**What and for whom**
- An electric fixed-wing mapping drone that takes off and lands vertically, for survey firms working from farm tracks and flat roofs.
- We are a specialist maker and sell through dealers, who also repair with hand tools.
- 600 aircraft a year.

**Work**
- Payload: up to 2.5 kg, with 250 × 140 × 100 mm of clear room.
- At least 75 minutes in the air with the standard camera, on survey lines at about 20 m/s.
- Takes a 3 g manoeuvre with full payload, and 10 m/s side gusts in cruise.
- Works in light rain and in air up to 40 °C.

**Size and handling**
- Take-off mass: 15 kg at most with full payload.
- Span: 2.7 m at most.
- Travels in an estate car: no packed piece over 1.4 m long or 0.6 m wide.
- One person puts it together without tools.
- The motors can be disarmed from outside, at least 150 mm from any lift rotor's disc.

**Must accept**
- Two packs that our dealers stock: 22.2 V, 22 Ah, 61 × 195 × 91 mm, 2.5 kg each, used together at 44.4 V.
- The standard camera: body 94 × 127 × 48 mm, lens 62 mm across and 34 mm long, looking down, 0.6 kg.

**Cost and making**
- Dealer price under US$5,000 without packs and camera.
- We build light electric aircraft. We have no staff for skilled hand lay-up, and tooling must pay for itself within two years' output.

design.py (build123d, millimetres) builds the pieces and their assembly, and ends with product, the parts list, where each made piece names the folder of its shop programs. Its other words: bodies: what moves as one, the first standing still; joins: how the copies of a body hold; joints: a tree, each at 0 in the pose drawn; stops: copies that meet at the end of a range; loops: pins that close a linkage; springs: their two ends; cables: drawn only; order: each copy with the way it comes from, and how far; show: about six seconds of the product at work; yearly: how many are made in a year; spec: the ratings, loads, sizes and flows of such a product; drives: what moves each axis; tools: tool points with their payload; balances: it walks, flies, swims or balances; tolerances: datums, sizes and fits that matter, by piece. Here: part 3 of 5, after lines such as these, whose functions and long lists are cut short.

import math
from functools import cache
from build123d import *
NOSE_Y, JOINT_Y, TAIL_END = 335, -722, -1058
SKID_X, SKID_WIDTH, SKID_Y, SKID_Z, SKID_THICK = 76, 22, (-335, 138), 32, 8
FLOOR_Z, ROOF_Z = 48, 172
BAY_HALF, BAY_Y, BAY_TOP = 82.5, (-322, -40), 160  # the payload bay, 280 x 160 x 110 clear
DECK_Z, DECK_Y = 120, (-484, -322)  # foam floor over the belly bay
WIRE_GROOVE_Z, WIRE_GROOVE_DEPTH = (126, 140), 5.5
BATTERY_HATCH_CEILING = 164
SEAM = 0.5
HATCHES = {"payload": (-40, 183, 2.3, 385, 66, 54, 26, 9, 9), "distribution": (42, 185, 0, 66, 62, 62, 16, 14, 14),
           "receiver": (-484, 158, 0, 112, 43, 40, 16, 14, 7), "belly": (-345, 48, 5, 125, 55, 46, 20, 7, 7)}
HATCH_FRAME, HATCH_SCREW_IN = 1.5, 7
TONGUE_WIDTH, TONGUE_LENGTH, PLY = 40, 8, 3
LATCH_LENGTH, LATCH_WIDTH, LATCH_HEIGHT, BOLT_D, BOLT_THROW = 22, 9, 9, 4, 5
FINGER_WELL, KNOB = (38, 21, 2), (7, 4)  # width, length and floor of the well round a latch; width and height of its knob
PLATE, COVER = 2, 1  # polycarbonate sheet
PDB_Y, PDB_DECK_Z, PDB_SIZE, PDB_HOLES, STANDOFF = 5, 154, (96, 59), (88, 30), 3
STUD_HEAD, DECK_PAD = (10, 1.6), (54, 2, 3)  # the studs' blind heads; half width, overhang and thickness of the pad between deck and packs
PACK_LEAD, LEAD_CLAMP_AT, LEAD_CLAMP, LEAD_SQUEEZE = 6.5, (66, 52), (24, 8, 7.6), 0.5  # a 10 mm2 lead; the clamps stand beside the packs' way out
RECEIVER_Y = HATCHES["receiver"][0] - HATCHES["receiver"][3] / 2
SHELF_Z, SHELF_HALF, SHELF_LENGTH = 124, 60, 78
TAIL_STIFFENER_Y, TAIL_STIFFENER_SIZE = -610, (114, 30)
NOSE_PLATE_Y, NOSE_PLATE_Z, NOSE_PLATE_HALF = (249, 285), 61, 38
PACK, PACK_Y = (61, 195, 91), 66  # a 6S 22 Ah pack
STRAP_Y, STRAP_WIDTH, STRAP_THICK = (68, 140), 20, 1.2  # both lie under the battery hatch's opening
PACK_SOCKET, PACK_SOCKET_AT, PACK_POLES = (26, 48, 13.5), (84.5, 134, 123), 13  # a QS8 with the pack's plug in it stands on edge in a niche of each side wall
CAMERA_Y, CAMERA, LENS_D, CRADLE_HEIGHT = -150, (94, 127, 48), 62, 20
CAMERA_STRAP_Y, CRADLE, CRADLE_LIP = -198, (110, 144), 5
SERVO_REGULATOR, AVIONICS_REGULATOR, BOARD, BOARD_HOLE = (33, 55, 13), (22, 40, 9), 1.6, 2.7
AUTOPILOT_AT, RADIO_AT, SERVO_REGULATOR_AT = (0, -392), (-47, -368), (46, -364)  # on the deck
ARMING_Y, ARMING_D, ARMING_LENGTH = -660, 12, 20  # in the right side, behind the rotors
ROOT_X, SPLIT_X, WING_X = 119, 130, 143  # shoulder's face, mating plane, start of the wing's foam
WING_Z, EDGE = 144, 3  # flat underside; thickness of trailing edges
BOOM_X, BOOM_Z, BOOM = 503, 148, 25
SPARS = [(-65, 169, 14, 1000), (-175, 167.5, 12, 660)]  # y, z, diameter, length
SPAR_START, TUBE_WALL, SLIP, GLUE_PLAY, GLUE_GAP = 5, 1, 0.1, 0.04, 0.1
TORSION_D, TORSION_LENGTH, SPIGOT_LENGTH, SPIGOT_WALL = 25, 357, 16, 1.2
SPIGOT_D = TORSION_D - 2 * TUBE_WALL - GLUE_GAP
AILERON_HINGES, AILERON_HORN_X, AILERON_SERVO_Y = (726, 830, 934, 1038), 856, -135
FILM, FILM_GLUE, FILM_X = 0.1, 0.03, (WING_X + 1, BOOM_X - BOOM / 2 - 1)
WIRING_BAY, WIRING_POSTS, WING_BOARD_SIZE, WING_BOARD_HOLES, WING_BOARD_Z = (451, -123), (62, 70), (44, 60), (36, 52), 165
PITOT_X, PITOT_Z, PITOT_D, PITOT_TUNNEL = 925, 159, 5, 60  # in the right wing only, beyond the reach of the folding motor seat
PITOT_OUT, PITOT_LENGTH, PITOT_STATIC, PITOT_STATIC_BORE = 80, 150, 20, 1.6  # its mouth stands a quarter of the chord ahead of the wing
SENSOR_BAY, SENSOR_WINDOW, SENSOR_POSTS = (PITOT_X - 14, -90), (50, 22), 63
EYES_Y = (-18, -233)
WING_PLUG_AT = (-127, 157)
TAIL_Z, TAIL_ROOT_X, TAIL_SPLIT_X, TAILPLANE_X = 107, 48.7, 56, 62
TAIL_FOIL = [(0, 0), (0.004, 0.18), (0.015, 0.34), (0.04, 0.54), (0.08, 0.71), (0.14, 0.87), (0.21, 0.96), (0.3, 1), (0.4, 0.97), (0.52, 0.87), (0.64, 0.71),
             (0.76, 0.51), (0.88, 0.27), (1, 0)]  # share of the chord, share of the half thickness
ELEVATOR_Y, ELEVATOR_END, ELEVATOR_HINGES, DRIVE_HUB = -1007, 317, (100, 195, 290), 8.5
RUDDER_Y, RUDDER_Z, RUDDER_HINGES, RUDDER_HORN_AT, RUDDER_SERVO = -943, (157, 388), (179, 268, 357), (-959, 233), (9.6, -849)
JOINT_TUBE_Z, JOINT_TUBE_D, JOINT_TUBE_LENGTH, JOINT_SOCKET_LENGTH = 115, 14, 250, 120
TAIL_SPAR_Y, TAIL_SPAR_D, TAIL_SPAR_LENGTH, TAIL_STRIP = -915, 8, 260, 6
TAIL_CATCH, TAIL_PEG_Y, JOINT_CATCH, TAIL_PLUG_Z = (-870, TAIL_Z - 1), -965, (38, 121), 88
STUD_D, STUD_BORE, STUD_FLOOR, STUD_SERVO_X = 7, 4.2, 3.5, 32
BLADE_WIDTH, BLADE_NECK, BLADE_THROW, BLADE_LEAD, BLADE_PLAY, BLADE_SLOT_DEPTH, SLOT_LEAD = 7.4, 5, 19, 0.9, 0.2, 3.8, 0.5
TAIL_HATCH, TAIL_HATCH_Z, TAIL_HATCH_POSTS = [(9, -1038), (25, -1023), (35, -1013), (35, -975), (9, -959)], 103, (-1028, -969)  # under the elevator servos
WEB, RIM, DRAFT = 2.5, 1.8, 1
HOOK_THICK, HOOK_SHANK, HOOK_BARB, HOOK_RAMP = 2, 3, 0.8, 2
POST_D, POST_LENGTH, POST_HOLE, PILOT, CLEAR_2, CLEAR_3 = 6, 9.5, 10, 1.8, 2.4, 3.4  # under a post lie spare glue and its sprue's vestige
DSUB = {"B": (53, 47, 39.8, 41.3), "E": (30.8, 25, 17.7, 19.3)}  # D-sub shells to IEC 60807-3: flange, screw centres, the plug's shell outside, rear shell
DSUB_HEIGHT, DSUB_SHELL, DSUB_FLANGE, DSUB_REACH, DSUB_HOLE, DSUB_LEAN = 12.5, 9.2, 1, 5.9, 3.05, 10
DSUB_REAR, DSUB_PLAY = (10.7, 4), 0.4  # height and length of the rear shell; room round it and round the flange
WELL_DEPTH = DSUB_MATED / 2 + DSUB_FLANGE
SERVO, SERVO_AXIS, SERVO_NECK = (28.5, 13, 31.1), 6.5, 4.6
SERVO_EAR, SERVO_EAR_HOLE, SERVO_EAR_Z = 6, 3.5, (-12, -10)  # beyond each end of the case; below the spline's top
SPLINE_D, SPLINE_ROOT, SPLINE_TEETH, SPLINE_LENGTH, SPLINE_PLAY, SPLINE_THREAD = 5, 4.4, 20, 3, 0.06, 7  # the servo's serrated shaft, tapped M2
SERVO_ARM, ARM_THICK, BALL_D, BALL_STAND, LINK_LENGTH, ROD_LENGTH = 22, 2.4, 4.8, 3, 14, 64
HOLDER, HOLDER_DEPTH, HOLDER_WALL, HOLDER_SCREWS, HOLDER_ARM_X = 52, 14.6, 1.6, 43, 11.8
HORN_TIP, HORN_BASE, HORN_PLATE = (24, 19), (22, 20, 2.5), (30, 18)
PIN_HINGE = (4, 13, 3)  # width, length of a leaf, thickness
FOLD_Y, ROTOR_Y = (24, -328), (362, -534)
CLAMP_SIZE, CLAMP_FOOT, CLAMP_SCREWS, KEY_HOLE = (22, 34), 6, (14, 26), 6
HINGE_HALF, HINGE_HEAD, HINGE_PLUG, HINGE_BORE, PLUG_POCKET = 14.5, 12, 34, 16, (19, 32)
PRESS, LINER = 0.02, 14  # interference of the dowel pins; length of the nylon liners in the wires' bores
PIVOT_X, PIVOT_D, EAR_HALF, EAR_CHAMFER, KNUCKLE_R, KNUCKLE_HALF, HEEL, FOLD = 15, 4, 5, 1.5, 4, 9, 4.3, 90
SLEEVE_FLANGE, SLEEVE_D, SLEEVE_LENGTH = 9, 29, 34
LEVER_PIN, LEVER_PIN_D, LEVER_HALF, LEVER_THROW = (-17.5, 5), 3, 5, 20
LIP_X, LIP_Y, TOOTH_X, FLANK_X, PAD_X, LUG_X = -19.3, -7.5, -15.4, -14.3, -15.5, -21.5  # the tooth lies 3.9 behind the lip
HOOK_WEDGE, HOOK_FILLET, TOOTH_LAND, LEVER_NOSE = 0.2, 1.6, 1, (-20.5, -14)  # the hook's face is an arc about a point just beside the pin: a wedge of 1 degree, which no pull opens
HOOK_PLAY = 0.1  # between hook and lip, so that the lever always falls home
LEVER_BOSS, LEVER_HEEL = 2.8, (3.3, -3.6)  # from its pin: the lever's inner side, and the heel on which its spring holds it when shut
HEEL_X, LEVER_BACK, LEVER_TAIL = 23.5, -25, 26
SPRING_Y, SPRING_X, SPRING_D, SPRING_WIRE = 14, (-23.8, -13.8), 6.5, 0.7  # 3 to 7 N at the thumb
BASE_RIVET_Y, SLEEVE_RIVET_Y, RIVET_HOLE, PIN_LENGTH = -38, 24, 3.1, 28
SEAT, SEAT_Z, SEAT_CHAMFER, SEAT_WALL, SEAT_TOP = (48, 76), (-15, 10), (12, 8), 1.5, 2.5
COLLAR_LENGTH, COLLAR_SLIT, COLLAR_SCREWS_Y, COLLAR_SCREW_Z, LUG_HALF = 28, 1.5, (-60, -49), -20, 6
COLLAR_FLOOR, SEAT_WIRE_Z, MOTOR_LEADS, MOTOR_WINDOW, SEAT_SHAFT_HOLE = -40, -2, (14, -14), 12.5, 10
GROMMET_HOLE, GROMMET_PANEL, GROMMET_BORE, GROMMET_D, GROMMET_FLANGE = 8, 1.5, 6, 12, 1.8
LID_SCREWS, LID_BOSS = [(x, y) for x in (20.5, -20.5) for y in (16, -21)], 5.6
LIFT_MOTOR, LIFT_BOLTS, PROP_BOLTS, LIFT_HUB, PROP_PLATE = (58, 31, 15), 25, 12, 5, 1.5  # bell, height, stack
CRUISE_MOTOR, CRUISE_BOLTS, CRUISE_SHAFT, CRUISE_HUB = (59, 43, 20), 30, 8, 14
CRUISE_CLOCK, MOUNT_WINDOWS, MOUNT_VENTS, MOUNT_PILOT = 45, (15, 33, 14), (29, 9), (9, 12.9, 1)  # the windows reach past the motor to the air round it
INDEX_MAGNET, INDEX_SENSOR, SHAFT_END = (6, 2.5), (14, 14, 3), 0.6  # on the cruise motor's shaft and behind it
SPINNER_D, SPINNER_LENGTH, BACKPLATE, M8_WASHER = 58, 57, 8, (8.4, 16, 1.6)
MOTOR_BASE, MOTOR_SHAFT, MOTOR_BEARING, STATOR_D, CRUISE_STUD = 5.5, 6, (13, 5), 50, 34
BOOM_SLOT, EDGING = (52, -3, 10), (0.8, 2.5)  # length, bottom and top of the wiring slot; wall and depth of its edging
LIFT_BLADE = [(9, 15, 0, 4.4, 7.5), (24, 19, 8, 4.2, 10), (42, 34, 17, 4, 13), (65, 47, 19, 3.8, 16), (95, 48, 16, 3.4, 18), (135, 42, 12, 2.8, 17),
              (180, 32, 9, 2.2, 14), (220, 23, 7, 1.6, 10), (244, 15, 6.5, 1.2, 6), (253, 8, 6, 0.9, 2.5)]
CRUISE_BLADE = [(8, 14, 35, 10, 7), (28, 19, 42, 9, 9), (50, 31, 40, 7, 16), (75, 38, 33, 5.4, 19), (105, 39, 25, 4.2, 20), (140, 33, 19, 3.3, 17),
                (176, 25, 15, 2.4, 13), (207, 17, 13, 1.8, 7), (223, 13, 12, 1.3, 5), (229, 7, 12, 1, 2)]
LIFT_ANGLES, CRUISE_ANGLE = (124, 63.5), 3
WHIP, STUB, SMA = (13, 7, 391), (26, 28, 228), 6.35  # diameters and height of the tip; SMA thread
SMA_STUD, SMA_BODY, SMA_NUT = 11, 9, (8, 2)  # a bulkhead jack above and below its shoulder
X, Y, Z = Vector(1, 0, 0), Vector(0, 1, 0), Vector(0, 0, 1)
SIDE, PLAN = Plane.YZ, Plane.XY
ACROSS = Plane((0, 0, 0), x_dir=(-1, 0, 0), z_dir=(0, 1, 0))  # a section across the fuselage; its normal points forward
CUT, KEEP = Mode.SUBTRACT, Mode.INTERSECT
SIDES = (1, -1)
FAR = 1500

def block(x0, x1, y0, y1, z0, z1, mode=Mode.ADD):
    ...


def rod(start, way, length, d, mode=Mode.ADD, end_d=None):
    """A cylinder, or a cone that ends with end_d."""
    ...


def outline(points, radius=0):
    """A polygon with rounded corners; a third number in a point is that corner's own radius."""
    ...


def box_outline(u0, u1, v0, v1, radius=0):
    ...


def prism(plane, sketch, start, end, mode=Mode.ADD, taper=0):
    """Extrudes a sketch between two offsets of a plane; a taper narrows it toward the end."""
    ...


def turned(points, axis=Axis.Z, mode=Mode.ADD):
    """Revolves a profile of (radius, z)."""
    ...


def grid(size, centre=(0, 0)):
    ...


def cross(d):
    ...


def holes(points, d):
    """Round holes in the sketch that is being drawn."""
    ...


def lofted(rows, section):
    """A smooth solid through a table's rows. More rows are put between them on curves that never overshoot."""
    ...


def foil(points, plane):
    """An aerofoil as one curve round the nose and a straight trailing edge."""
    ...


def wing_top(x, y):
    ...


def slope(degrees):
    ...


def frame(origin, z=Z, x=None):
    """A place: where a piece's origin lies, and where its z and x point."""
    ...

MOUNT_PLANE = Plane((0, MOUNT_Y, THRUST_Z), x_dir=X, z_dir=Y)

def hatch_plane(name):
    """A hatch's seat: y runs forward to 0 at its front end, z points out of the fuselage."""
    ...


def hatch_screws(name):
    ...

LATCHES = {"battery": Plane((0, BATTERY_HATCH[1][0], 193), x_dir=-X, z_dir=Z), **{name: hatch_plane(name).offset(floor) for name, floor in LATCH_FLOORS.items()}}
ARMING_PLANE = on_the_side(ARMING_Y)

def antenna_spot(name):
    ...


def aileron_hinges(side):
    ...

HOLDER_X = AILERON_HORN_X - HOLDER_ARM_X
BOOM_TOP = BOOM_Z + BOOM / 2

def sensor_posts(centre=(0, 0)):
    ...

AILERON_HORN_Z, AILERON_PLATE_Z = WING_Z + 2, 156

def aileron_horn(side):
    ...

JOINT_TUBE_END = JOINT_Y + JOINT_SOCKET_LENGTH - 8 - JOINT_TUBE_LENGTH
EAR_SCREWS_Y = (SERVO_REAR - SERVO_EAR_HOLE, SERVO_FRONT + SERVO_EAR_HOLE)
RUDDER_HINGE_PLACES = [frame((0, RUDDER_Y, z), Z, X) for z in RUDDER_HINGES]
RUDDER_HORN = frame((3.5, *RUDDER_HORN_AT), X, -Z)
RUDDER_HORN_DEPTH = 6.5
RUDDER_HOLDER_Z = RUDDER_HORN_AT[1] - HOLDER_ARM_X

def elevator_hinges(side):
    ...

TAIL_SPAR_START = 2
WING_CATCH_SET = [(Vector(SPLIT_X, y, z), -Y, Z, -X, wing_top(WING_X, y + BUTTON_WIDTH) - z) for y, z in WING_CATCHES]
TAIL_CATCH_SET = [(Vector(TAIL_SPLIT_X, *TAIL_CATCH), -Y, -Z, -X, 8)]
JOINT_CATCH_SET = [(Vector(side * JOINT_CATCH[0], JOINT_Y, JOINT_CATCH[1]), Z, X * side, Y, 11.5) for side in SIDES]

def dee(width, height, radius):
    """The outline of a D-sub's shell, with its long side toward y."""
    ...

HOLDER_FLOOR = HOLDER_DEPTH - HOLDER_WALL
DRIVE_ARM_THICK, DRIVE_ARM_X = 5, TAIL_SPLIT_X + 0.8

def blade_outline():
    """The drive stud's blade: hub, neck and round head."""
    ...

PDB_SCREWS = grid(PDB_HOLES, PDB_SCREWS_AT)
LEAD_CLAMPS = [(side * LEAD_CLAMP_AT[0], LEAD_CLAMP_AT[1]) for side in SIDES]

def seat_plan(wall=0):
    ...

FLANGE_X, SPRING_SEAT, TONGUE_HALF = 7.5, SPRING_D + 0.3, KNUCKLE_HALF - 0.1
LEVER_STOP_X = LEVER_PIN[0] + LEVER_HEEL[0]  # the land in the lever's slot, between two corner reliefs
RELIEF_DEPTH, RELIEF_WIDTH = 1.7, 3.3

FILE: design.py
def flange_outline():
    flange = [(LUG_X, -HINGE_HALF, 2), (FLANGE_X, -HINGE_HALF, 0), (FLANGE_X, -TONGUE_HALF, 1.6), (PIVOT_X + HEEL, -TONGUE_HALF, 0)]
    wall, land = LEVER_HALF + 0.1, LEVER_HALF + 0.1 - RELIEF_WIDTH
    slot = [(LUG_X, wall, 0), (LEVER_STOP_X + RELIEF_DEPTH, wall, 1.6), (LEVER_STOP_X + RELIEF_DEPTH, land, 1.6), (LEVER_STOP_X, land, 0)]
    return outline(flange + [(x, -z, r) for x, z, r in flange[::-1]] + slot + [(x, -z, r) for x, z, r in slot[::-1]])


def socket_outline():
    """The round socket, with a flat pad for the spring."""
    r, x, z = SLEEVE_D / 2, -SLEEVE_D / 2 * math.cos(math.pi / 4), SLEEVE_D / 2 * math.sin(math.pi / 4)
    with BuildSketch() as sketch:
        with BuildLine():
            ThreePointArc((x, z), (r, 0), (x, -z))
            Polyline((x, -z), (PAD_X, x - z - PAD_X), (PAD_X, z - x + PAD_X), (x, z))
        make_face()
    return sketch.sketch


def make_hinge_sleeve():
    with BuildPart() as part:
        prism(Plane.XZ, flange_outline(), 0, -SLEEVE_FLANGE)
        rod((PIVOT_X, 0, -TONGUE_HALF), Z, 2 * TONGUE_HALF, 2 * KNUCKLE_R)
        prism(Plane.XZ, socket_outline(), -SLEEVE_FLANGE, -SLEEVE_LENGTH)
        rod((0, SLEEVE_FLANGE, 0), Y, 40, BOOM, CUT)
        rod((0, SLEEVE_LENGTH, 0), -Y, 0.5, BOOM + 1, CUT, end_d=BOOM)
        rod((0, -1, 0), Y, 20, HINGE_BORE, CUT)
        rod((PIVOT_X, 0, -20), Z, 40, PIVOT_D + 0.05, CUT)
        rod((*LEVER_PIN, -20), Z, 40, LEVER_PIN_D - PRESS, CUT)
        rod((0, SLEEVE_RIVET_Y, -20), Z, 40, RIVET_HOLE, CUT)
        rod((SPRING_X[1], SPRING_Y, 0), -X, 5, SPRING_SEAT, CUT)
    return part.part


HOOK_CENTRE = (LEVER_PIN[0] + HOOK_WEDGE, LEVER_PIN[1])
HOOK_R = math.dist(HOOK_CENTRE, (LIP_X, LIP_Y)) + HOOK_PLAY


def latch_lever_outline():
    pin_x, pin_y = LEVER_PIN
    waist, heel_y = LIP_X - HOOK_FILLET, pin_y + LEVER_HEEL[1]
    tail_x = pin_x + (PAD_X - pin_x) / math.cos(math.radians(LEVER_THROW)) - (LEVER_TAIL - pin_y) * slope(LEVER_THROW)  # it meets the pad at the end of the throw
    with BuildSketch() as throat:
        with Locations(HOOK_CENTRE):
            Circle(HOOK_R)
        add(box_outline(waist, 0, -FAR, heel_y), mode=KEEP)
        fillet(throat.vertices().group_by(Axis.X)[0], HOOK_FILLET)
    with BuildSketch() as sketch:
        add(outline([(LEVER_BACK, LEVER_NOSE[1], 1.5), (*LEVER_NOSE, 1), (TOOTH_X, LIP_Y - TOOTH_LAND, 0), (TOOTH_X, 0, 0), (LEVER_STOP_X, 0, 0),
                     (LEVER_STOP_X, heel_y + TOOTH_LAND, 0), (pin_x + LEVER_BOSS, pin_y + 3.2, 2.9), (waist + 1, pin_y + 3.2, 1.6), (tail_x, LEVER_TAIL, 0), (LEVER_BACK, LEVER_TAIL, 1.5)]))
        add(throat.sketch, mode=CUT)
    return sketch.sketch


def make_latch_lever():
    with BuildPart() as part:
        prism(PLAN, latch_lever_outline(), -LEVER_HALF, LEVER_HALF)
        rod((*LEVER_PIN, -20), Z, 40, LEVER_PIN_D + 0.05, CUT)
        rod((SPRING_X[0], SPRING_Y, 0), X, 5, SPRING_SEAT, CUT)
    return part.part


SPRING_LENGTH, SPRING_FREE = SPRING_X[1] - SPRING_X[0], 13


def make_latch_spring():
    with BuildPart() as part:
        rod((0, 0, 0), Z, SPRING_LENGTH, SPRING_D)
        rod((0, 0, 0), Z, SPRING_LENGTH, SPRING_D - 2 * SPRING_WIRE, CUT)
    return part.part


def seat_pocket():
    with BuildSketch() as sketch:
        add(seat_plan(SEAT_WALL))
        holes(LID_SCREWS, LID_BOSS)
        fillet([v for v in sketch.vertices() if any(abs(v.Y - y) < LID_BOSS / 2 for _, y in LID_SCREWS) and abs(abs(v.X) - SEAT[0] / 2 + SEAT_WALL) < 0.01], 3.2)
    return sketch.sketch


def collar_outline():
    with BuildSketch() as sketch:
        Circle(SLEEVE_D / 2)
        add(box_outline(-LUG_HALF, LUG_HALF, COLLAR_SCREW_Z - 4, 0, 1.5))
        fillet([v for v in sketch.vertices() if abs(math.hypot(v.X, v.Y) - SLEEVE_D / 2) < 0.01 and v.Y < -5], 4.2)
    return sketch.sketch


COLLAR_END, LID_THREAD = -SEAT[1] / 2 - COLLAR_LENGTH, 7
SAW_D, SAW_END = 40, (-52, -30.5)  # the slitting saw, and where its middle stops


def slit_outline():
    with BuildSketch() as sketch:
        with Locations((SAW_END[0] - SAW_D / 2, SAW_END[1])):
            SlotCenterToCenter(SAW_D, SAW_D)
    return sketch.sketch


def make_motor_seat():
    """The motor's axis is z; the collar takes the arm from -y."""
    low, top = SEAT_Z
    with BuildPart() as part:
        prism(PLAN, seat_plan(), low, top)
        prism(Plane.XZ, collar_outline(), SEAT[1] / 2, -COLLAR_END)
        prism(PLAN, seat_pocket(), low, top - SEAT_TOP, CUT)
        rod((0, COLLAR_FLOOR, 0), -Y, 40, BOOM, CUT)
        rod((0, COLLAR_END, 0), Y, 0.5, BOOM + 1, CUT, end_d=BOOM)
        rod((0, COLLAR_FLOOR, SEAT_WIRE_Z), Y, 8, HINGE_BORE, CUT)
        prism(SIDE, slit_outline(), -COLLAR_SLIT / 2, COLLAR_SLIT / 2, CUT)
        for y in COLLAR_SCREWS_Y:
            rod((0, y, COLLAR_SCREW_Z), X, 10, CLEAR_3, CUT)
            rod((0, y, COLLAR_SCREW_Z), -X, 10, 3, CUT)  # M3
        for x, y in LID_SCREWS:
            rod((x, y, low), Z, LID_THREAD, 2, CUT)  # M2
        for (x, y), d in [((0, 0), SEAT_SHAFT_HOLE), (MOTOR_LEADS, GROMMET_HOLE), *((spot, CLEAR_3) for spot in cross(LIFT_BOLTS))]:
            rod((x, y, top), -Z, SEAT_TOP + 1, d, CUT)
        rod((*MOTOR_LEADS, top), -Z, SEAT_TOP - GROMMET_PANEL, MOTOR_WINDOW, CUT)
    return part.part


def clamp_outline(spar):
    _, z, d, _ = spar
    with BuildSketch() as sketch:
        add(box_outline(-CLAMP_SIZE[1] / 2, CLAMP_SIZE[1] / 2, 0, CLAMP_FOOT))
        with Locations((0, z - BOOM_TOP)):
            Circle(d / 2 + 2)
        with Locations((0, -5)):
            Rectangle(60, 10, mode=CUT)
        fillet([v for v in sketch.vertices() if abs(v.Y - CLAMP_FOOT) < 0.01 and abs(v.X) < 12], 3.2)
    return sketch.sketch


def boom_clamp(spar):
    """A saddle round a spar; its foot stands on the boom at y = 0, the spar runs along z."""
    _, z, d, _ = spar
    with BuildPart() as part:
        prism(PLAN, clamp_outline(spar), -CLAMP_SIZE[0] / 2, CLAMP_SIZE[0] / 2)
        rod((0, z - BOOM_TOP, -20), Z, 40, d, CUT)
        for w, u in grid(CLAMP_SCREWS):
            rod((u, 0, w), Y, 12, 3, CUT)  # M3
    return part.part


SPIGOT_Z, SPIGOT_FLOOR = -BOOM / 2 - 0.5, 2


def spigot_outline(wall=0):
    with BuildSketch() as sketch:
        with Locations((0, SPARS[0][1] - BOOM_TOP)):
            Circle(SPIGOT_D / 2 - wall)
    return sketch.sketch


def make_main_clamp():
    """Beside the boom it has a hollow spigot, which is bonded into the torsion sleeve."""
    _, z, d, _ = SPARS[0]
    end = SPIGOT_Z - SPIGOT_LENGTH
    with BuildSketch() as neck:
        add(clamp_outline(SPARS[0]))
        add(spigot_outline(), mode=KEEP)
    with BuildPart() as part:
        add(boom_clamp(SPARS[0]))
        prism(PLAN, clamp_outline(SPARS[0]), -CLAMP_SIZE[0] / 2, -BOOM / 2)
        prism(PLAN, neck.sketch, -BOOM / 2, SPIGOT_Z)
        prism(PLAN, spigot_outline(), SPIGOT_Z, end)
        chamfer(part.edges().group_by(Axis.Z)[0], 0.5)
        prism(PLAN, spigot_outline(SPIGOT_WALL), end, SPIGOT_Z - SPIGOT_FLOOR, CUT)
        rod((0, z - BOOM_TOP, 0), -Z, -end, d, CUT)
    return part.part


def make_second_clamp():
    return boom_clamp(SPARS[1])


def spline_points(play=0):
    steps = [((SPLINE_ROOT if k % 2 else SPLINE_D) / 2 + play / 2, k * math.pi / SPLINE_TEETH) for k in range(2 * SPLINE_TEETH)]
    return [(r * math.cos(angle), r * math.sin(angle)) for r, angle in steps]


STUD_SOCKET = SPLINE_LENGTH - 0.2
STUD_LENGTH = DRIVE_ARM_X + BLADE_SLOT_DEPTH - 0.2 - STUD_SERVO_X + STUD_SOCKET
STUD_BLADE, STUD_SEAT = BLADE_SLOT_DEPTH + 0.1, STUD_SOCKET + STUD_FLOOR

def make_drive_stud():
    """Screwed onto the servo's spline; its long blade enters the elevator's drive arm."""
    with BuildPart() as part:
        prism(PLAN, blade_outline(), STUD_LENGTH - STUD_BLADE, STUD_LENGTH)
        chamfer(part.edges().group_by(Axis.Z)[-1], BLADE_LEAD)
        rod((0, 0, 0), Z, STUD_LENGTH - STUD_BLADE, STUD_D)
        chamfer(part.edges().group_by(Axis.Z)[0], 0.3)
        prism(PLAN, outline(spline_points(SPLINE_PLAY)), 0, STUD_SOCKET, CUT)
        rod((0, 0, 0), Z, STUD_SOCKET + 1, SPLINE_ROOT, CUT)  # chip room
        rod((0, 0, 0), Z, STUD_LENGTH, CLEAR_2, CUT)
        rod((0, 0, STUD_SEAT), Z, STUD_LENGTH, STUD_BORE, CUT)
    return part.part


# ---------------------------------------------------------------- Bought pieces
def make_tube(d, length, rivet=None):
    """Carbon tube along z, drilled across for rivets if asked."""
    with BuildPart() as part:
        rod((0, 0, 0), Z, length, d - GLUE_PLAY)
        rod((0, 0, 0), Z, length, d - 2 * TUBE_WALL, CUT)
        if rivet:
            rod((-d, 0, rivet), X, 2 * d, RIVET_HOLE, CUT)
    return part.part


def make_spar(d, length):
    """A tube whose end is ground to slide in its socket."""
    with BuildPart() as part:
        turned([(d / 2 - TUBE_WALL, 0), (d / 2 - 0.5, 0), (d / 2 - SLIP / 2, 0.5), (d / 2 - SLIP / 2, length), (d / 2 - TUBE_WALL, length)])
    return part.part


ARM_LENGTHS = [abs(rotor - fold) - SLEEVE_FLANGE + COLLAR_FLOOR for rotor, fold in zip(ROTOR_Y, FOLD_Y)]
BOOM_ENDS = (FOLD_Y[1] + HINGE_HEAD, FOLD_Y[0] - HINGE_HEAD)


def make_arm(length):
    return make_tube(BOOM, length, SLEEVE_RIVET_Y - SLEEVE_FLANGE)


def boom_slot(wall=0):
    length, low, high = BOOM_SLOT
    return box_outline(wall - length / 2, length / 2 - wall, low + wall, high - wall, 4 - wall)


def make_slot_edging():
    with BuildPart() as part:
        prism(SIDE, boom_slot(), 0, EDGING[1])
        prism(SIDE, boom_slot(EDGING[0]), 0, EDGING[1], CUT)
    return part.part


def make_boom(side):
    half = BOOM / 2
    with BuildPart() as part:
        prism(ACROSS, box_outline(-half, half, -half, half, 1.5), *BOOM_ENDS)
        prism(ACROSS, box_outline(TUBE_WALL - half, half - TUBE_WALL, TUBE_WALL - half, half - TUBE_WALL, 0.5), *BOOM_ENDS, CUT)
        prism(SIDE, Pos(WIRING_BAY[1], 0) * boom_slot(), 0, -side * BOOM, CUT)
        for y in (FOLD_Y[0] + BASE_RIVET_Y, FOLD_Y[1] - BASE_RIVET_Y):
            rod((0, y, -20), Z, 40, RIVET_HOLE, CUT)
        for y, *_ in SPARS:
            for u, v in grid(CLAMP_SCREWS, (0, y)):
                rod((u, v, 0), Z, BOOM, CLEAR_3, CUT)
                rod((u, v, 0), -Z, BOOM, KEY_HOLE, CUT)  # the screw and its key pass the lower wall
    return part.part


def make_motor_base(size, bolts):
    d, height, _ = size
    outer, width = MOTOR_BEARING
    top = height - 7.5
    with BuildPart() as part:
        turned([(outer / 2, 0), (d / 2 - 1, 0), (d / 2 - 1, MOTOR_BASE), (8.5, MOTOR_BASE), (8.5, top), (outer / 2, top), (outer / 2, top - width), (5.5, top - width),
                (5.5, 2 + width), (outer / 2, 2 + width)])
        for x, y in grid((28, 28)):
            rod((x, y, 0), Z, MOTOR_BASE, MOTOR_WINDOW, CUT)
        for x, y in cross(bolts):
            rod((x, y, 0), Z, MOTOR_BASE, 3, CUT)
    return part.part


def make_stator(size):
    _, height, stack = size
    middle = height / 2
    with BuildPart() as part:
        low, high, r = middle - stack / 2, middle + stack / 2, STATOR_D / 2
        turned([(8.5, low), (13, low), (13, low - 1.8), (r - 1.5, low - 1.8), (r - 1.5, low), (r, low), (r, high), (r - 1.5, high), (r - 1.5, high + 1.8), (13, high + 1.8),
                (13, high), (8.5, high)])
        with Locations((0, 0, middle)), PolarLocations(r - 4, 12):
            Box(14, 1.5, height, mode=CUT)  # between the coils
    return part.part


def make_motor_bearing():
    with BuildPart() as part:
        inner, outer, width = MOTOR_SHAFT / 2 + 0.02, MOTOR_BEARING[0] / 2, MOTOR_BEARING[1]
        turned([(inner, 0), (4, 0), (4, 0.4), (5.6, 0.4), (5.6, 0), (outer, 0), (outer, width), (5.6, width), (5.6, width - 0.4), (4, width - 0.4), (4, width), (inner, width)])
    return part.part


def bell(size):
    """The turning can with its magnets, spokes, shaft and retaining collar."""
    d, height, _ = size
    r, shaft, inside = d / 2, MOTOR_SHAFT / 2, STATOR_D / 2 + 0.4
    turned([(0, SHAFT_END), (3.9, SHAFT_END), (3.9, 1.95), (shaft, 1.95), (shaft, height - 7.45), (3.9, height - 7.45), (3.9, height - 7), (10, height - 7), (10, height - 4),
            (inside, height - 4), (inside, MOTOR_BASE + 0.8), (r, MOTOR_BASE + 0.8), (r, height - 4), (r - 2.5, height - 1.5), (10, height - 1.5), (10, height), (0, height)])
    with Locations((0, 0, height - 2)), PolarLocations(18, 6):
        Cylinder(6, 5, mode=CUT)


def make_lift_bell():
    with BuildPart() as part:
        bell(LIFT_MOTOR)
        rod((0, 0, LIFT_MOTOR[1]), Z, LIFT_HUB - 1, 3.95)
        for way in SIDES:
            rod((way * PROP_BOLTS / 2, 0, LIFT_MOTOR[1]), -Z, 6.5, 3, CUT)
    return part.part


def make_cruise_bell():
    with BuildPart() as part:
        bell(CRUISE_MOTOR)
        rod((0, 0, CRUISE_MOTOR[1]), Z, CRUISE_STUD, CRUISE_SHAFT)
        rod((0, 0, CRUISE_MOTOR[1] + CRUISE_STUD), -Z, 10, 3, CUT)
    return part.part


def blade_section(row, hand):
    r, chord, angle, thick, lead = row
    c, s = math.cos(math.radians(angle)), math.sin(math.radians(angle))
    half = [(lead - chord * f, thick / 2 * t + 0.2 * f) for f, t in TAIL_FOIL]
    points = [(u, -h) for u, h in half[::-1]] + half[1:]
    return foil([(hand * (u * c - h * s), u * s + h * c) for u, h in points], SIDE.offset(r))


def propeller(rows, hand, hub, hub_d, bore):
    """Two blades along x; hand 1 turns anticlockwise seen from +z, the way that it pulls."""
    rod((0, 0, 0), Z, hub, hub_d)
    blade = Pos(0, 0, hub / 2) * lofted(rows, lambda row: blade_section(row, hand))
    add(blade)
    add(blade.rotate(Axis.Z, 180))
    rod((0, 0, -5), Z, hub + 10, bore, CUT)


def make_lift_propeller(hand):
    with BuildPart() as part:
        propeller(LIFT_BLADE, hand, LIFT_HUB, 27, 4)
        for way in SIDES:
            rod((way * PROP_BOLTS / 2, 0, -1), Z, 10, 3.1, CUT)
    return part.part


def make_cruise_propeller():
    with BuildPart() as part:
        propeller(CRUISE_BLADE, 1, CRUISE_HUB, 28, CRUISE_SHAFT + 0.05)
    return part.part


def make_propeller_plate():
    with BuildPart() as part:
        rod((0, 0, 0), Z, PROP_PLATE, 20)
        for x in (-PROP_BOLTS / 2, PROP_BOLTS / 2):
            rod((x, 0, 0), Z, 2, 3.1, CUT)
    return part.part


SPINNER_FOOT, SPINNER_SCREW_SEAT = 4, 48  # the cone's rim over the motor; the screw's seat over the rim


def make_backplate():
    r, bore = SPINNER_D / 2, CRUISE_SHAFT / 2 + 0.03
    with BuildPart() as part:
        turned([(bore, 0), (10, 0), (10, 1.5), (r, 1.5), (r, SPINNER_FOOT), (r - 1.5, SPINNER_FOOT), (r - 1.5, SPINNER_FOOT + 1), (r - 3, SPINNER_FOOT + 1), (r - 3, 3.5),
                (13, 3.5), (13, BACKPLATE), (bore, BACKPLATE)])
    return part.part


def make_spinner():
    r, tip, seat = SPINNER_D / 2, SPINNER_LENGTH, SPINNER_SCREW_SEAT
    with BuildPart() as part:
        with BuildSketch(Plane.XZ):
            with BuildLine():
                ThreePointArc((r, 0), (20, 30), (4, tip))
                Polyline((4, tip), (3, tip), (3, seat), (1.6, seat), (1.6, seat - 3), (10.5, seat - 3))
                ThreePointArc((10.5, seat - 3), (21, 24), (r - 1.2, 0))
                Line((r - 1.2, 0), (r, 0))
            make_face()
        revolve(axis=Axis.Z)
        prism(SIDE, box_outline(-12, 12, -10, 21, 8), -40, 40, CUT)
    return part.part


def make_servo_case():
    """The spline's top is the origin; the case reaches to -x and -z."""
    length, thick, height = SERVO
    with BuildPart() as part:
        prism(PLAN, box_outline(SERVO_AXIS - length, SERVO_AXIS, -thick / 2, thick / 2, 1), -height, -SERVO_NECK)
        block(SERVO_AXIS - length - SERVO_EAR, SERVO_AXIS + SERVO_EAR, -thick / 2, thick / 2, *SERVO_EAR_Z)
        rod((0, 0, -SERVO_NECK), Z, 1.5, 10)
        rod((0, 0, 0), -Z, 12, SPLINE_D + 0.06, CUT)
        rod((0, 0, -12), -Z, 2.2, 10.4, CUT)
        for x in (SERVO_AXIS - length - SERVO_EAR_HOLE, SERVO_AXIS + SERVO_EAR_HOLE):
            rod((x, 0, -13), Z, 4, CLEAR_2, CUT)
    return part.part


def make_servo_output():
    with BuildPart() as part:
        prism(PLAN, outline(spline_points()), 0, -SPLINE_LENGTH)
        rod((0, 0, -SPLINE_LENGTH), -Z, 10, SPLINE_D)
        rod((0, 0, -12.1), -Z, 2, 10)  # the last gear
        rod((0, 0, 0), -Z, SPLINE_THREAD, 2, CUT)
    return part.part


def make_servo_arm():
    """z = 0 is the arm's middle."""
    with BuildPart() as part:
        prism(PLAN, outline([(0, -3.6, 0), (SERVO_ARM + 3, -2.6, 2), (SERVO_ARM + 3, 2.6, 2), (0, 3.6, 0)]), -ARM_THICK / 2, ARM_THICK / 2)
        rod((0, 0, ARM_THICK / 2), -Z, 4.2, 8)
        prism(PLAN, outline(spline_points(SPLINE_PLAY)), -0.2, -4, CUT)
        for x in (0, SERVO_ARM):
            rod((x, 0, -2), Z, 4, 2.1, CUT)
    return part.part


BALL_TOP = 1.9


def make_link_ball():
    with BuildPart() as part:
        Sphere(BALL_D / 2)
        turned([(0, -BALL_STAND), (2.3, -BALL_STAND), (2.3, 0.7 - BALL_STAND), (1.5, 1 - BALL_STAND), (1.5, -1), (0, -1)])
        block(-3, 3, -3, 3, BALL_TOP, 3, CUT)
        rod((0, 0, -5), Z, 10, 2.05, CUT)
    return part.part


def make_link_socket():
    with BuildPart() as part:
        Cylinder(3.7, 2.8)
        rod((3, 0, 0), X, LINK_LENGTH - 3, 2.7, end_d=4.2)
        Sphere(BALL_D / 2 + 0.03, mode=CUT)
        rod((6, 0, 0), X, 10, 2, CUT)
    return part.part


def make_hinge_leaf(fixed):
    """Half of a pin hinge about z: the fork with the pin reaches to +y, the tongue to -y."""
    width, leaf, thick = PIN_HINGE
    way, half = (1, width / 2) if fixed else (-1, 0.7)
    with BuildPart() as part:
        rod((0, 0, -half), Z, 2 * half, thick)
        block(-thick / 2, thick / 2, 0, way * 2.3, -half, half)
        block(-thick / 2, thick / 2, way * 2.3, way * leaf, -width / 2, width / 2)
        if fixed:
            block(-2, 2, -2, 2.3, -0.78, 0.78, CUT)
        rod((0, 0, -half), Z, 2 * half, 1 if fixed else 1.06, Mode.ADD if fixed else CUT)
    return part.part


POWER_CONTACTS = (-15, -8, 8, 15)
DSUB_CONTACTS = {"B": [*((x, 0, 3.6) for x in POWER_CONTACTS), *((x, 1.4, 1) for x in (-2.8, 0, 2.8)), (-1.4, -1.4, 1), (1.4, -1.4, 1)],
                 "E": [*((2.77 * k, 1.4, 1) for k in range(-2, 3)), *((2.77 * (k + 0.5), -1.4, 1) for k in range(-2, 2))]}
DSUB_BACK = 8


def make_dsub(size, male):
    """The flange's face lies on z = 0 and the shell points to +z."""
    flange, centres, shell, rear = DSUB[size]

    def front(wall):
        return dee(shell - 2 * wall, DSUB_SHELL - 2 * wall, 3 - wall)
    with BuildPart() as part:
        prism(PLAN, box_outline(-flange / 2, flange / 2, -DSUB_HEIGHT / 2, DSUB_HEIGHT / 2, 1), 0, -DSUB_FLANGE)
        prism(PLAN, dee(rear, DSUB_REAR[0], 3), -DSUB_FLANGE, -DSUB_FLANGE - DSUB_REAR[1])
        prism(PLAN, front(1.2), -DSUB_FLANGE - DSUB_REAR[1], -DSUB_BACK)  # the solder cups, as one block
        prism(PLAN, front(0 if male else 0.65), 0, DSUB_REACH)
        if male:
            prism(PLAN, front(0.4), 0, DSUB_REACH, CUT)
        for x, y, d in DSUB_CONTACTS[size]:
            rod((x, y, 0), Z, DSUB_REACH, d, Mode.ADD if male else CUT)
        for way in SIDES:
            rod((way * centres / 2, 0, -2), Z, 3, DSUB_HOLE, CUT)
    return part.part


BOLT_Z, KNOB_Y = LATCH_HEIGHT / 2 - 1, -11


def make_latch_body():
    with BuildPart() as part:
        block(-LATCH_WIDTH / 2, LATCH_WIDTH / 2, -LATCH_LENGTH, -SEAM, 0, LATCH_HEIGHT)
        rod((0, 0, BOLT_Z), -Y, LATCH_LENGTH - 2, BOLT_D + 0.1, CUT)
        block(-1.3, 1.3, KNOB_Y - 1.5 - BOLT_THROW, KNOB_Y + 1.5, BOLT_Z, LATCH_HEIGHT, CUT)
    return part.part


def make_latch_bolt():
    with BuildPart() as part:
        rod((0, BOLT_THROW - 0.8, BOLT_Z), -Y, 18, BOLT_D)
        block(-1.2, 1.2, KNOB_Y - 1.5, KNOB_Y + 1.5, BOLT_Z, LATCH_HEIGHT + 0.2)
        width, height = KNOB
        prism(PLAN, box_outline(-width / 2, width / 2, KNOB_Y - width / 2, KNOB_Y + width / 2, 2), LATCH_HEIGHT + 0.2 + height, LATCH_HEIGHT + 0.2, taper=14)
    return part.part


def make_cased_unit(size, radius=2, sockets=0):
    """A boxed unit that stands on z = 0, with a row of sockets in each end."""
    x, y, z = size
    with BuildPart() as part:
        prism(PLAN, box_outline(-x / 2, x / 2, -y / 2, y / 2, radius), 0, z)
        chamfer(part.edges().group_by(Axis.Z)[-1], min(radius / 2, 2))
        for way in SIDES if sockets else ():
            for k in range(sockets):
                u = (k - (sockets - 1) / 2) * 11
                block(u - 4, u + 4, way * y / 2, way * (y / 2 - 4), z / 2 - 2, z / 2 + 2, CUT)
    return part.part


def make_camera():
    with BuildPart() as part:
        add(make_cased_unit(CAMERA, 5))
        turned([(0, -31), (22, -31), (22, -34), (LENS_D / 2 - 1, -34), (LENS_D / 2, -33), (LENS_D / 2, 0), (0, 0)])
    return part.part


def make_strap(points):
    """A hook-and-loop strap drawn tight round a section."""
    with BuildPart() as part:
        with BuildSketch(Plane.XZ):
            inner = outline(points + [(-x, z) for x, z in points[::-1]])
            offset(inner, STRAP_THICK)
            add(inner, mode=CUT)
        extrude(amount=STRAP_WIDTH / 2, both=True)
    return part.part


def antenna_foot(d):
    """The profile of a foot that covers the panel nut and screws onto the jack."""
    depth, recess = SMA_STUD - HATCH_FRAME + 0.5, SMA_NUT[1] + 0.5
    return [(0, depth), (SMA / 2, depth), (SMA / 2, recess), (5, recess), (5, 0), (d / 2, 0)]


def make_whip():
    d, tip_d, tip = WHIP
    length = tip - HATCHES["distribution"][1] - HATCH_FRAME
    with BuildPart() as part:
        turned([*antenna_foot(d), (d / 2, length * 0.55, 40), (tip_d / 2, length, 2.5), (0, length)])
    return part.part


def make_stub_antenna():
    d, foot_d, tip = STUB
    length = tip - HATCHES["receiver"][1] - HATCH_FRAME
    with BuildPart() as part:
        turned([*antenna_foot(foot_d), (foot_d / 2, 28), (d / 2, 31), (d / 2 - 0.5, length, 5), (0, length)])
    return part.part


def make_antenna_jack():
    """Its shoulder lies on z = 0; the lead leaves its body sideways."""
    with BuildPart() as part:
        rod((0, 0, 0), Z, SMA_STUD, SMA)
        hexagon(SMA_NUT[0], -SMA_NUT[1], 0)
        block(-3, 3, -3, 3, -SMA_BODY, -SMA_NUT[1])
    return part.part


def make_arming_button():
    with BuildPart() as part:
        r = ARMING_D / 2
        turned([(0, -ARMING_LENGTH), (r, -ARMING_LENGTH), (r, 0), (r + 1, 0), (r + 1, 1.5, 0.7), (r - 1.5, 1.5), (r - 1.5, 1), (0, 1)])
    return part.part


def make_pack_socket():
    width, length, height = PACK_SOCKET
    with BuildPart() as part:
        prism(ACROSS, outline([(-width / 2, 0, 1), (width / 2, 0, 5), (width / 2, height, 5), (-width / 2, height, 1)]), -length / 2, length / 2)
        block(-width, width, -0.3, 0.3, height - 1, height, CUT)  # where plug and socket meet
    return part.part


def make_pitot():
    """The middle bore takes the total pressure, the ring of holes and the second bore the static pressure."""
    with BuildPart() as part:
        turned([(0.6, 0), (1.2, 0), (PITOT_D / 2, 5), (PITOT_D / 2, PITOT_LENGTH), (0.6, PITOT_LENGTH)])
        rod((PITOT_STATIC_BORE, 0, PITOT_STATIC - 1), Z, PITOT_LENGTH, 0.9, CUT)
        turned([(1.1, PITOT_STATIC - 1.5), (2.1, PITOT_STATIC - 1.5), (2.1, PITOT_STATIC + 1.5), (1.1, PITOT_STATIC + 1.5)], mode=CUT)
        for way in (X + Y, X - Y, Y - X, -X - Y):
            rod(way + Z * PITOT_STATIC, way, 2, 0.6, CUT)
    return part.part


def hexagon(flats, start, end, mode=Mode.ADD):
    prism(PLAN, outline([(flats / math.sqrt(3) * math.cos(k * math.pi / 3), flats / math.sqrt(3) * math.sin(k * math.pi / 3)) for k in range(6)]), start, end, mode)


def make_socket_screw(d, length):
    """ISO 4762."""
    head, key = {2: (3.8, 1.5), 3: (5.5, 2.5)}[d]
    with BuildPart() as part:
        turned([(0, -length), (0.38 * d, -length), (d / 2, 0.12 * d - length), (d / 2, 0), (head / 2, 0), (head / 2, 0.9 * d), (head / 2 - 0.1 * d, d), (0, d)])
        hexagon(key, 0.45 * d, d, CUT)
    return part.part


def make_pan_screw(d, length, pointed=False):
    """ISO 7045, or a pointed tapping screw."""
    head, height = {2: (4, 1.6), 2.2: (4.2, 1.8)}[d]
    tip, cone = (0.2, 0.8 * d) if pointed else (0.38 * d, 0.12 * d)
    with BuildPart() as part:
        turned([(0, -length), (tip, -length), (d / 2, cone - length), (d / 2, 0), (head / 2, 0), (head / 2, height, 0.5 * height), (0, height)])
        for x, y in ((0.5 * d, 0.1 * d), (0.1 * d, 0.5 * d)):
            block(-x, x, -y, y, height / 2, height, CUT)
    return part.part


def make_nut(d, flats, height):
    with BuildPart() as part:
        hexagon(flats, 0, height)
        rod((0, 0, 0), Z, height, d, CUT)
    return part.part


def make_lock_nut(d, flats, height, collar_d, overall):
    """ISO 10511, with its nylon insert."""
    with BuildPart() as part:
        hexagon(flats, 0, height)
        rod((0, 0, height), Z, overall - height, collar_d, end_d=0.85 * collar_d)
        rod((0, 0, 0), Z, overall, d, CUT)
    return part.part


def make_ring(bore, d, height):
    with BuildPart() as part:
        turned([(bore / 2, 0), (d / 2, 0), (d / 2, height), (bore / 2, height)])
    return part.part


def make_disc(d, height):
    with BuildPart() as part:
        rod((0, 0, 0), Z, height, d)
    return part.part


def make_pin(d, length):
    with BuildPart() as part:
        rod((0, 0, 0), Z, length, d)
        chamfer(part.edges().filter_by(GeomType.CIRCLE), 0.1 * d)
    return part.part


def make_grommet():
    """The panel's face lies on z = 0."""
    bore, groove, rim, lip = GROMMET_BORE / 2, GROMMET_HOLE / 2, GROMMET_D / 2, GROMMET_FLANGE
    with BuildPart() as part:
        turned([(bore, lip, 0.4), (rim, lip, 0.7), (rim, 0, 0.7), (groove, 0), (groove, -GROMMET_PANEL), (rim, -GROMMET_PANEL, 0.7), (rim, -GROMMET_PANEL - lip, 0.7),
                (bore, -GROMMET_PANEL - lip, 0.4)])
    return part.part


RIVET_GRIP = 3.1


def make_rivet():
    """A blind rivet 3 x 6 as set, with its head on z = 0."""
    with BuildPart() as part:
        turned([(1, 1.3), (2, 1.1), (3.15, 0.45), (3.15, 0), (1.5, 0), (1.5, -RIVET_GRIP), (2.15, -RIVET_GRIP - 1.2), (1.6, -RIVET_GRIP - 3), (1, -RIVET_GRIP - 3)])
    return part.part


def make_threaded_rod(d, length):
    with BuildPart() as part:
        turned([(0, -length), (0.38 * d, -length), (d / 2, 0.12 * d - length), (d / 2, 0), (0, 0)])
    return part.part

# ---------------------------------------------------------------- Places
HOME = Location()
FLIP = Rot(180, 0, 0)


def spots(owners, points, z=Z, x=None):
    """The same places on each of several owners."""
    return [owner * frame(point, z, x) for owner in owners for point in points]


def level(points, z):
    return [(x, y, z) for x, y in points]


def spot(place, point=(0, 0, 0)):
    return (place * Pos(point)).position


def axis_of(place, way=Z):
    return spot(place, way) - place.position


# right front, left front, right rear, left rear
CORNERS = [(side, end) for end in (0, 1) for side in SIDES]
FOLDS = [frame((side * BOOM_X, FOLD_Y[end], BOOM_Z), Z * side * SIDES[end], X * side) for side, end in CORNERS]
SEATS = [frame((side * BOOM_X, ROTOR_Y[end], BOOM_Z), Z, X * SIDES[end]) for side, end in CORNERS]
MOTORS = [seat * Pos(0, 0, SEAT_Z[1]) for seat in SEATS]
ROTORS = [Pos(motor.position) * Rot(0, 0, side * LIFT_ANGLES[end]) for motor, (side, end) in zip(MOTORS, CORNERS)]
PROPELLER_TOP = LIFT_MOTOR[1] + LIFT_HUB
NOSE = Location(MOUNT_PLANE)
NOSE_STATOR = NOSE * Rot(0, 0, CRUISE_CLOCK)
NOSE_ROTOR = NOSE * Rot(0, 0, CRUISE_ANGLE - 90)
NOSE_HUB = CRUISE_MOTOR[1] + BACKPLATE

# right aileron, left aileron, rudder
HOLDERS = [*(frame((side * HOLDER_X, AILERON_SERVO_Y, WING_Z), Z, X * side) for side in SIDES), frame((*RUDDER_SERVO, RUDDER_HOLDER_Z), -X, Z)]
SERVO_SHIFT, SERVO_Z = SERVO[0] / 2 - SERVO_AXIS, HOLDER_FLOOR - SERVO[1] / 2
HELD_SERVOS = [holder * frame((HOLDER_ARM_X - 0.2, -hand * SERVO_SHIFT, SERVO_Z), X, -Y * hand) for holder, hand in zip(HOLDERS, (1, -1, 1))]
CRANKS = [holder * frame((HOLDER_ARM_X, -hand * SERVO_SHIFT, SERVO_Z), X, -Z) for holder, hand in zip(HOLDERS, (1, -1, 1))]
HORNS = [aileron_horn(1), aileron_horn(-1), RUDDER_HORN]
HORN_BACKS = [horn * Pos(0, 0, -depth - PLATE) for horn, depth in zip(HORNS, (AILERON_PLATE_Z - AILERON_HORN_Z,) * 2 + (RUDDER_HORN_DEPTH,))]
BALL_OFFSET = ARM_THICK / 2 + BALL_STAND
LINKS = [(spot(crank, (SERVO_ARM, 0, BALL_OFFSET)), spot(horn, (0, *HORN_TIP)) + axis_of(crank) * BALL_OFFSET, axis_of(crank)) for crank, horn in zip(CRANKS, HORNS)]
BALLS = [frame(at, axis, (other - at).normalized()) for a, b, axis in LINKS for at, other in ((a, b), (b, a))]
RODS = [frame((a + b) / 2 + (a - b).normalized() * ROD_LENGTH / 2, a - b) for a, b, _ in LINKS]
ELEVATOR_AXES = [frame((0, ELEVATOR_Y, TAIL_Z), X * side, -Y) for side in SIDES]
SERVOS = HELD_SERVOS + [axis * Pos(0, 0, STUD_SERVO_X) for axis in ELEVATOR_AXES]
HINGE_PLACES = [aileron_hinges(1), aileron_hinges(-1), RUDDER_HINGE_PLACES, elevator_hinges(1), elevator_hinges(-1)]

PLUG_FACE = WELL_DEPTH - DSUB_FLANGE
WING_JOINTS = [frame((side * SPLIT_X, *WING_PLUG_AT), X * side, -Y * side) for side in SIDES]
TAIL_JOINT = frame((0, JOINT_Y, TAIL_PLUG_Z), -Y, -X)
SOCKETS = [joint * Pos(0, 0, -PLUG_FACE) for joint in (*WING_JOINTS, TAIL_JOINT)]
PLUGS = [joint * Pos(0, 0, PLUG_FACE) * Rot(0, 180, 0) for joint in (*WING_JOINTS, TAIL_JOINT)]


def hook_place(catch, side=1):
    at, _, out, into = (Vector(v.X * side, v.Y, v.Z) for v in catch[:4])
    return frame(at, into.cross(out), into) * Pos(0, 0, -HOOK_THICK / 2)


def wall_plates(y, z):
    return [frame((x, y, z), X, Y) for x in (BAY_HALF - PLATE, -BAY_HALF)]


def bearings(motors, size):
    return spots(motors, [(0, 0, 2), (0, 0, size[1] - 7.5 - MOTOR_BEARING[1])])


SEAT_OF = {name: Location(hatch_plane(name)) for name in HATCHES}
SCREWED = ("distribution", "receiver")
ANTENNAS = [SEAT_OF[name] * Pos(*antenna_spot(name), HATCH_FRAME) for name in SCREWED]
HATCH_POSTS = [place for name in SCREWED for place in spots([SEAT_OF[name]], level(hatch_screws(name), 0))]
LATCH_PLACES = [Location(plane) for plane in LATCHES.values()]
BAYS = [Pos(side * WIRING_BAY[0], WIRING_BAY[1], 0) * Rot(0, 0, 90 - 90 * side) for side in SIDES]
PDB = Pos(0, PDB_Y, PDB_DECK_Z)
PDB_TOP = PLATE + STANDOFF + BOARD

ESC_Y = sum(NOSE_PLATE_Y) / 2
REGULATOR_AT, AIRSPEED_AT, WIRE_PLATE_Y = (-65, -15), (SENSOR_BAY[0] - 10, SENSOR_BAY[1]), -298
SENSOR_BAYS = [Pos(side * SENSOR_BAY[0], SENSOR_BAY[1], WING_Z) for side in SIDES]
TAIL_POSTS = [frame((0, y, TAIL_HATCH_Z), -Z) for y in TAIL_HATCH_POSTS]
PACK_TOP, FILM_Z = FLOOR_Z + PLATE + PACK[2], WING_Z - FILM_GLUE - FILM
# Left front and right rear turn clockwise. The thrust that yaws it then twists the wings so that the tilted rotors help the turn.
CLOCKWISE, ANTICLOCKWISE = (1, 2), (0, 3)
BOOMS = [Pos(side * BOOM_X, 0, BOOM_Z) for side in SIDES]
TAIL_SPARS = [frame((side * TAIL_SPAR_START, TAIL_SPAR_Y, TAIL_Z), X * side) for side in SIDES]

PLACES = {
    **dict.fromkeys(["Fuselage right", "Fuselage left", "Battery hatch", "Wing right", "Wing left",
                     "Aileron right", "Aileron left", "Cone right", "Cone left", "Fin", "Rudder", "Tailplane right", "Tailplane left", "Elevator right", "Elevator left",
                     "Root connector right", "Root connector left", "Wing rib right", "Wing rib left", "Tail connector right", "Tail connector left",
                     "Tail rib right", "Tail rib left", "Front bulkhead", "Rear bulkhead", "Wing film right", "Wing film left", "Tail hatch", "Servo frame",
                     "Inner panel", "Outer panel", "Inner panel left", "Outer panel left"], [HOME]),
    # fuselage
    "Belly strip": [Pos(side * SKID_X, 0, SKID_Z - SKID_THICK) for side in SIDES],
    "Main stiffener": wall_plates(*SPARS[0][:2]),
    "Second stiffener": wall_plates(*SPARS[1][:2]),
    "Wire plate": wall_plates(WIRE_PLATE_Y, sum(WIRE_GROOVE_Z) / 2),
    "Battery tray": [Pos(0, 0, FLOOR_Z)],
    "Distribution deck": [PDB],
    "Distribution board": [PDB * Pos(0, 0, PLATE + STANDOFF)],
    "Deck stud": spots([PDB], level(PDB_SCREWS + LEAD_CLAMPS, 0)),
    "Deck pad": [PDB * Pos(0, 0, -DECK_PAD[2])],
    "Board bolt": spots([PDB], level(PDB_SCREWS, PDB_TOP)),
    "Lead clamp": spots([PDB], level(LEAD_CLAMPS, PLATE), Z, X),
    "Lead clamp screw": spots([PDB], level(LEAD_CLAMPS, PLATE + LEAD_CLAMP[2])),
    "Avionics regulator": [PDB * Pos(*REGULATOR_AT, PLATE)],
    "Autopilot deck": [Pos(0, 0, DECK_Z)],
    "Autopilot": [Pos(*AUTOPILOT_AT, DECK_Z + PLY)],
    "Radio": [Pos(*RADIO_AT, DECK_Z + PLY)],
    "Servo regulator": [Pos(*SERVO_REGULATOR_AT, DECK_Z + PLY)],
    "Arming button": [Location(ARMING_PLANE)],
    "Receiver shelf": [Pos(0, RECEIVER_Y, SHELF_Z)],
    "Satellite receiver": [Pos(0, RECEIVER_Y, SHELF_Z + PLY)],
    "Nose plate": [Pos(0, 0, NOSE_PLATE_Z)],
    "Cruise controller": [Pos(0, ESC_Y, NOSE_PLATE_Z + PLY) * Rot(0, 0, 90)],
    "Tail stiffener": [frame((0, TAIL_STIFFENER_Y, JOINT_TUBE_Z), Y, X)],
    "Pack": [Pos(side * PACK[0] / 2, PACK_Y, FLOOR_Z + PLATE) for side in SIDES],
    "Pack strap": [Pos(0, y, 0) for y in STRAP_Y],
    "Pack socket": [frame((side * PACK_SOCKET_AT[0], *PACK_SOCKET_AT[1:]), -X * side, -Z * side) for side in SIDES],  # the rounded side is minus: up on the right, down on the left
    "Camera cradle": [Pos(0, CAMERA_Y, FLOOR_Z)],
    "Camera": [Pos(0, CAMERA_Y, FLOOR_Z + CRADLE_HEIGHT)],
    "Camera strap": [Pos(0, CAMERA_STRAP_Y, 0)],
    # hatches
    **{f"{name.title()} hatch": [seat] for name, seat in SEAT_OF.items()},
    "Payload frame": [SEAT_OF["payload"]],
    "Distribution plate": [SEAT_OF["distribution"]],
    "Receiver plate": [SEAT_OF["receiver"]],
    "Battery stiffener": [Pos(0, 0, BATTERY_HATCH_CEILING - PLY)],
    "Payload stiffener": [SEAT_OF["payload"] * Pos(0, 0, HATCH_FRAME)],
    "Belly stiffener": [SEAT_OF["belly"]],
    "Latch body": LATCH_PLACES,
    "Latch bolt": LATCH_PLACES,
    "Strike": spots(LATCH_PLACES, [(0, PLATE, 0)], -Y, X),
    "Whip antenna": ANTENNAS[:1],
    "Stub antenna": ANTENNAS[1:],
    "Antenna jack": spots(ANTENNAS, [(0, 0, -HATCH_FRAME)], Z, X),
    "Antenna nut": ANTENNAS,
    "Hatch screw": spots(HATCH_POSTS, [(0, 0, HATCH_FRAME)]) + spots(TAIL_POSTS, [(0, 0, HOLDER_WALL)]),
    # four under the hatches; on each wing four for the board, four for its cover and two for the sensor's cover; two in the tail
    "Screw post": [*HATCH_POSTS, *(place for bay, sensor in zip(BAYS, SENSOR_BAYS) for place in (
        spots([bay], level(grid(WING_BOARD_HOLES), WING_BOARD_Z) + level(grid(WIRING_POSTS), WING_Z), -Z) + spots([sensor], level(sensor_posts(), 0), -Z))), *TAIL_POSTS],
    # quick releases
    "Main cross tube": [frame((-SPLIT_X, *SPARS[0][:2]), X)],
    "Second cross tube": [frame((-SPLIT_X, *SPARS[1][:2]), X)],
    "Tail socket tube": [frame((0, JOINT_Y, JOINT_TUBE_Z), Y)],
    "Tail joint tube": [frame((0, JOINT_TUBE_END + JOINT_TUBE_LENGTH, JOINT_TUBE_Z), -Y)],
    "Tailplane tube": [frame((-TAIL_ROOT_X, TAIL_SPAR_Y, TAIL_Z), X)],
    "Latch hook": [*(hook_place(catch, side) for catches in (WING_CATCH_SET, TAIL_CATCH_SET) for side in SIDES for catch in catches), *map(hook_place, JOINT_CATCH_SET)],
    "Lifting eye": [frame((side * SPLIT_X, y, wing_top(WING_X, y)), -X * side, -Y * side) for side in SIDES for y in EYES_Y],
    "Wing socket": SOCKETS[:2],
    "Wing plug": PLUGS[:2],
    "Tail socket": SOCKETS[2:],
    "Tail plug": PLUGS[2:],
    "Plug screw": [place * Pos(way * DSUB[size][1] / 2, 0, 0) for place, size in zip(SOCKETS + PLUGS, "BBEBBE") for way in SIDES],
    # wings
    "Main spar": [frame((side * SPAR_START, *SPARS[0][:2]), X * side) for side in SIDES],
    "Second spar": [frame((side * SPAR_START, *SPARS[1][:2]), X * side) for side in SIDES],
    "Torsion sleeve": [frame((side * (SPLIT_X + WEB), *SPARS[0][:2]), X * side) for side in SIDES],
    "Wing board": spots(BAYS, [(0, 0, WING_BOARD_Z)], -Z, X),
    "Wing board screw": spots(BAYS, level(grid(WING_BOARD_HOLES), WING_BOARD_Z - BOARD), -Z),
    "Wiring cover": spots(BAYS, [(0, 0, FILM_Z)], -Z, X),
    "Wiring cover screw": spots(BAYS, level(grid(WIRING_POSTS), FILM_Z - COVER), -Z),
    "Sensor cover": spots(SENSOR_BAYS, [(0, 0, -COVER)], Z, X),
    "Sensor cover screw": spots(SENSOR_BAYS, level(sensor_posts(), -COVER), -Z),
    "Pitot tube": [frame((PITOT_X, PITOT_OUT, PITOT_Z), -Y, -X)],
    "Airspeed sensor": [Pos(*AIRSPEED_AT, WING_Z)],
    # tail
    "Tail spar": TAIL_SPARS,
    "Spar strip": [frame((0, TAIL_SPAR_Y, TAIL_Z - TAIL_SPAR_D / 2 - TAIL_STRIP), Z, X * side) for side in SIDES],
    "Drive stud": spots(ELEVATOR_AXES, [(0, 0, STUD_SERVO_X - STUD_SOCKET)], Z, X),
    "Stud bush": spots(ELEVATOR_AXES, [(0, 0, TAIL_SPLIT_X - WEB)], -Z),
    "Stud screw": spots(ELEVATOR_AXES, [(0, 0, STUD_SERVO_X + STUD_FLOOR)]),
    "Drive arm": spots(ELEVATOR_AXES, [(0, 0, DRIVE_ARM_X)], Z, X),
    "Ear screw": [frame((side * (STUD_SERVO_X + SERVO_EAR_Z[1]), y, TAIL_Z), X * side) for side in SIDES for y in EAR_SCREWS_Y],
    # controls
    "Servo case": SERVOS,
    "Servo output": SERVOS,
    "Servo holder": HOLDERS,
    "Servo cover": spots(HOLDERS, [(0, 0, -COVER)], Z, X),
    "Servo cover screw": spots(HOLDERS, level(grid((HOLDER_SCREWS, HOLDER_SCREWS)), -COVER), -Z),
    "Servo arm": CRANKS,
    "Servo arm screw": spots(CRANKS, [(0, 0, ARM_THICK / 2)]),
    "Horn": HORNS,
    "Horn plate": HORN_BACKS,
    "Aileron horn screw": [back * FLIP for back in HORN_BACKS[:2]],
    "Rudder horn screw": [HORN_BACKS[2] * FLIP],
    "Link ball": BALLS,
    "Link socket": BALLS,
    "Link screw": spots(BALLS, [(0, 0, BALL_TOP)]),
    "Link nut": spots(BALLS, [(0, 0, -BALL_STAND - ARM_THICK)], -Z),
    "Push rod": RODS,
    "Jam nut": spots(BALLS, [(LINK_LENGTH, 0, 0)], X),
    "Hinge fork": sum(HINGE_PLACES, []),
    "Hinge tongue": sum(HINGE_PLACES, []),
    # booms
    "Boom right": BOOMS[:1],
    "Boom left": BOOMS[1:],
    "Slot edging": [frame((side * (BOOM_X - BOOM / 2), WIRING_BAY[1], BOOM_Z), Z, X * side) for side in SIDES],
    "Main clamp": [frame((side * BOOM_X, SPARS[0][0], BOOM_TOP), X * side, Y * side) for side in SIDES],
    "Second clamp": spots(BOOMS, [(0, SPARS[1][0], BOOM / 2)], X, Y),
    "Boom screw": spots(BOOMS, [point for y, *_ in SPARS for point in level(grid(CLAMP_SCREWS, (0, y)), BOOM / 2 - TUBE_WALL)], -Z),
    "Hinge base": FOLDS,
    "Hinge sleeve": FOLDS,
    "Latch lever": FOLDS,
    "Latch spring": spots(FOLDS, [(SPRING_X[0], SPRING_Y, 0)], X),
    "Pivot pin": spots(FOLDS, [(PIVOT_X, 0, -PIN_LENGTH / 2)]),
    "Lever pin": spots(FOLDS, [(*LEVER_PIN, -PIN_LENGTH / 2)]),
    "Rivet": [fold * frame((0, y, way * half), Z * way) for fold in FOLDS for y, half in ((BASE_RIVET_Y, BOOM / 2), (SLEEVE_RIVET_Y, SLEEVE_D / 2)) for way in SIDES],
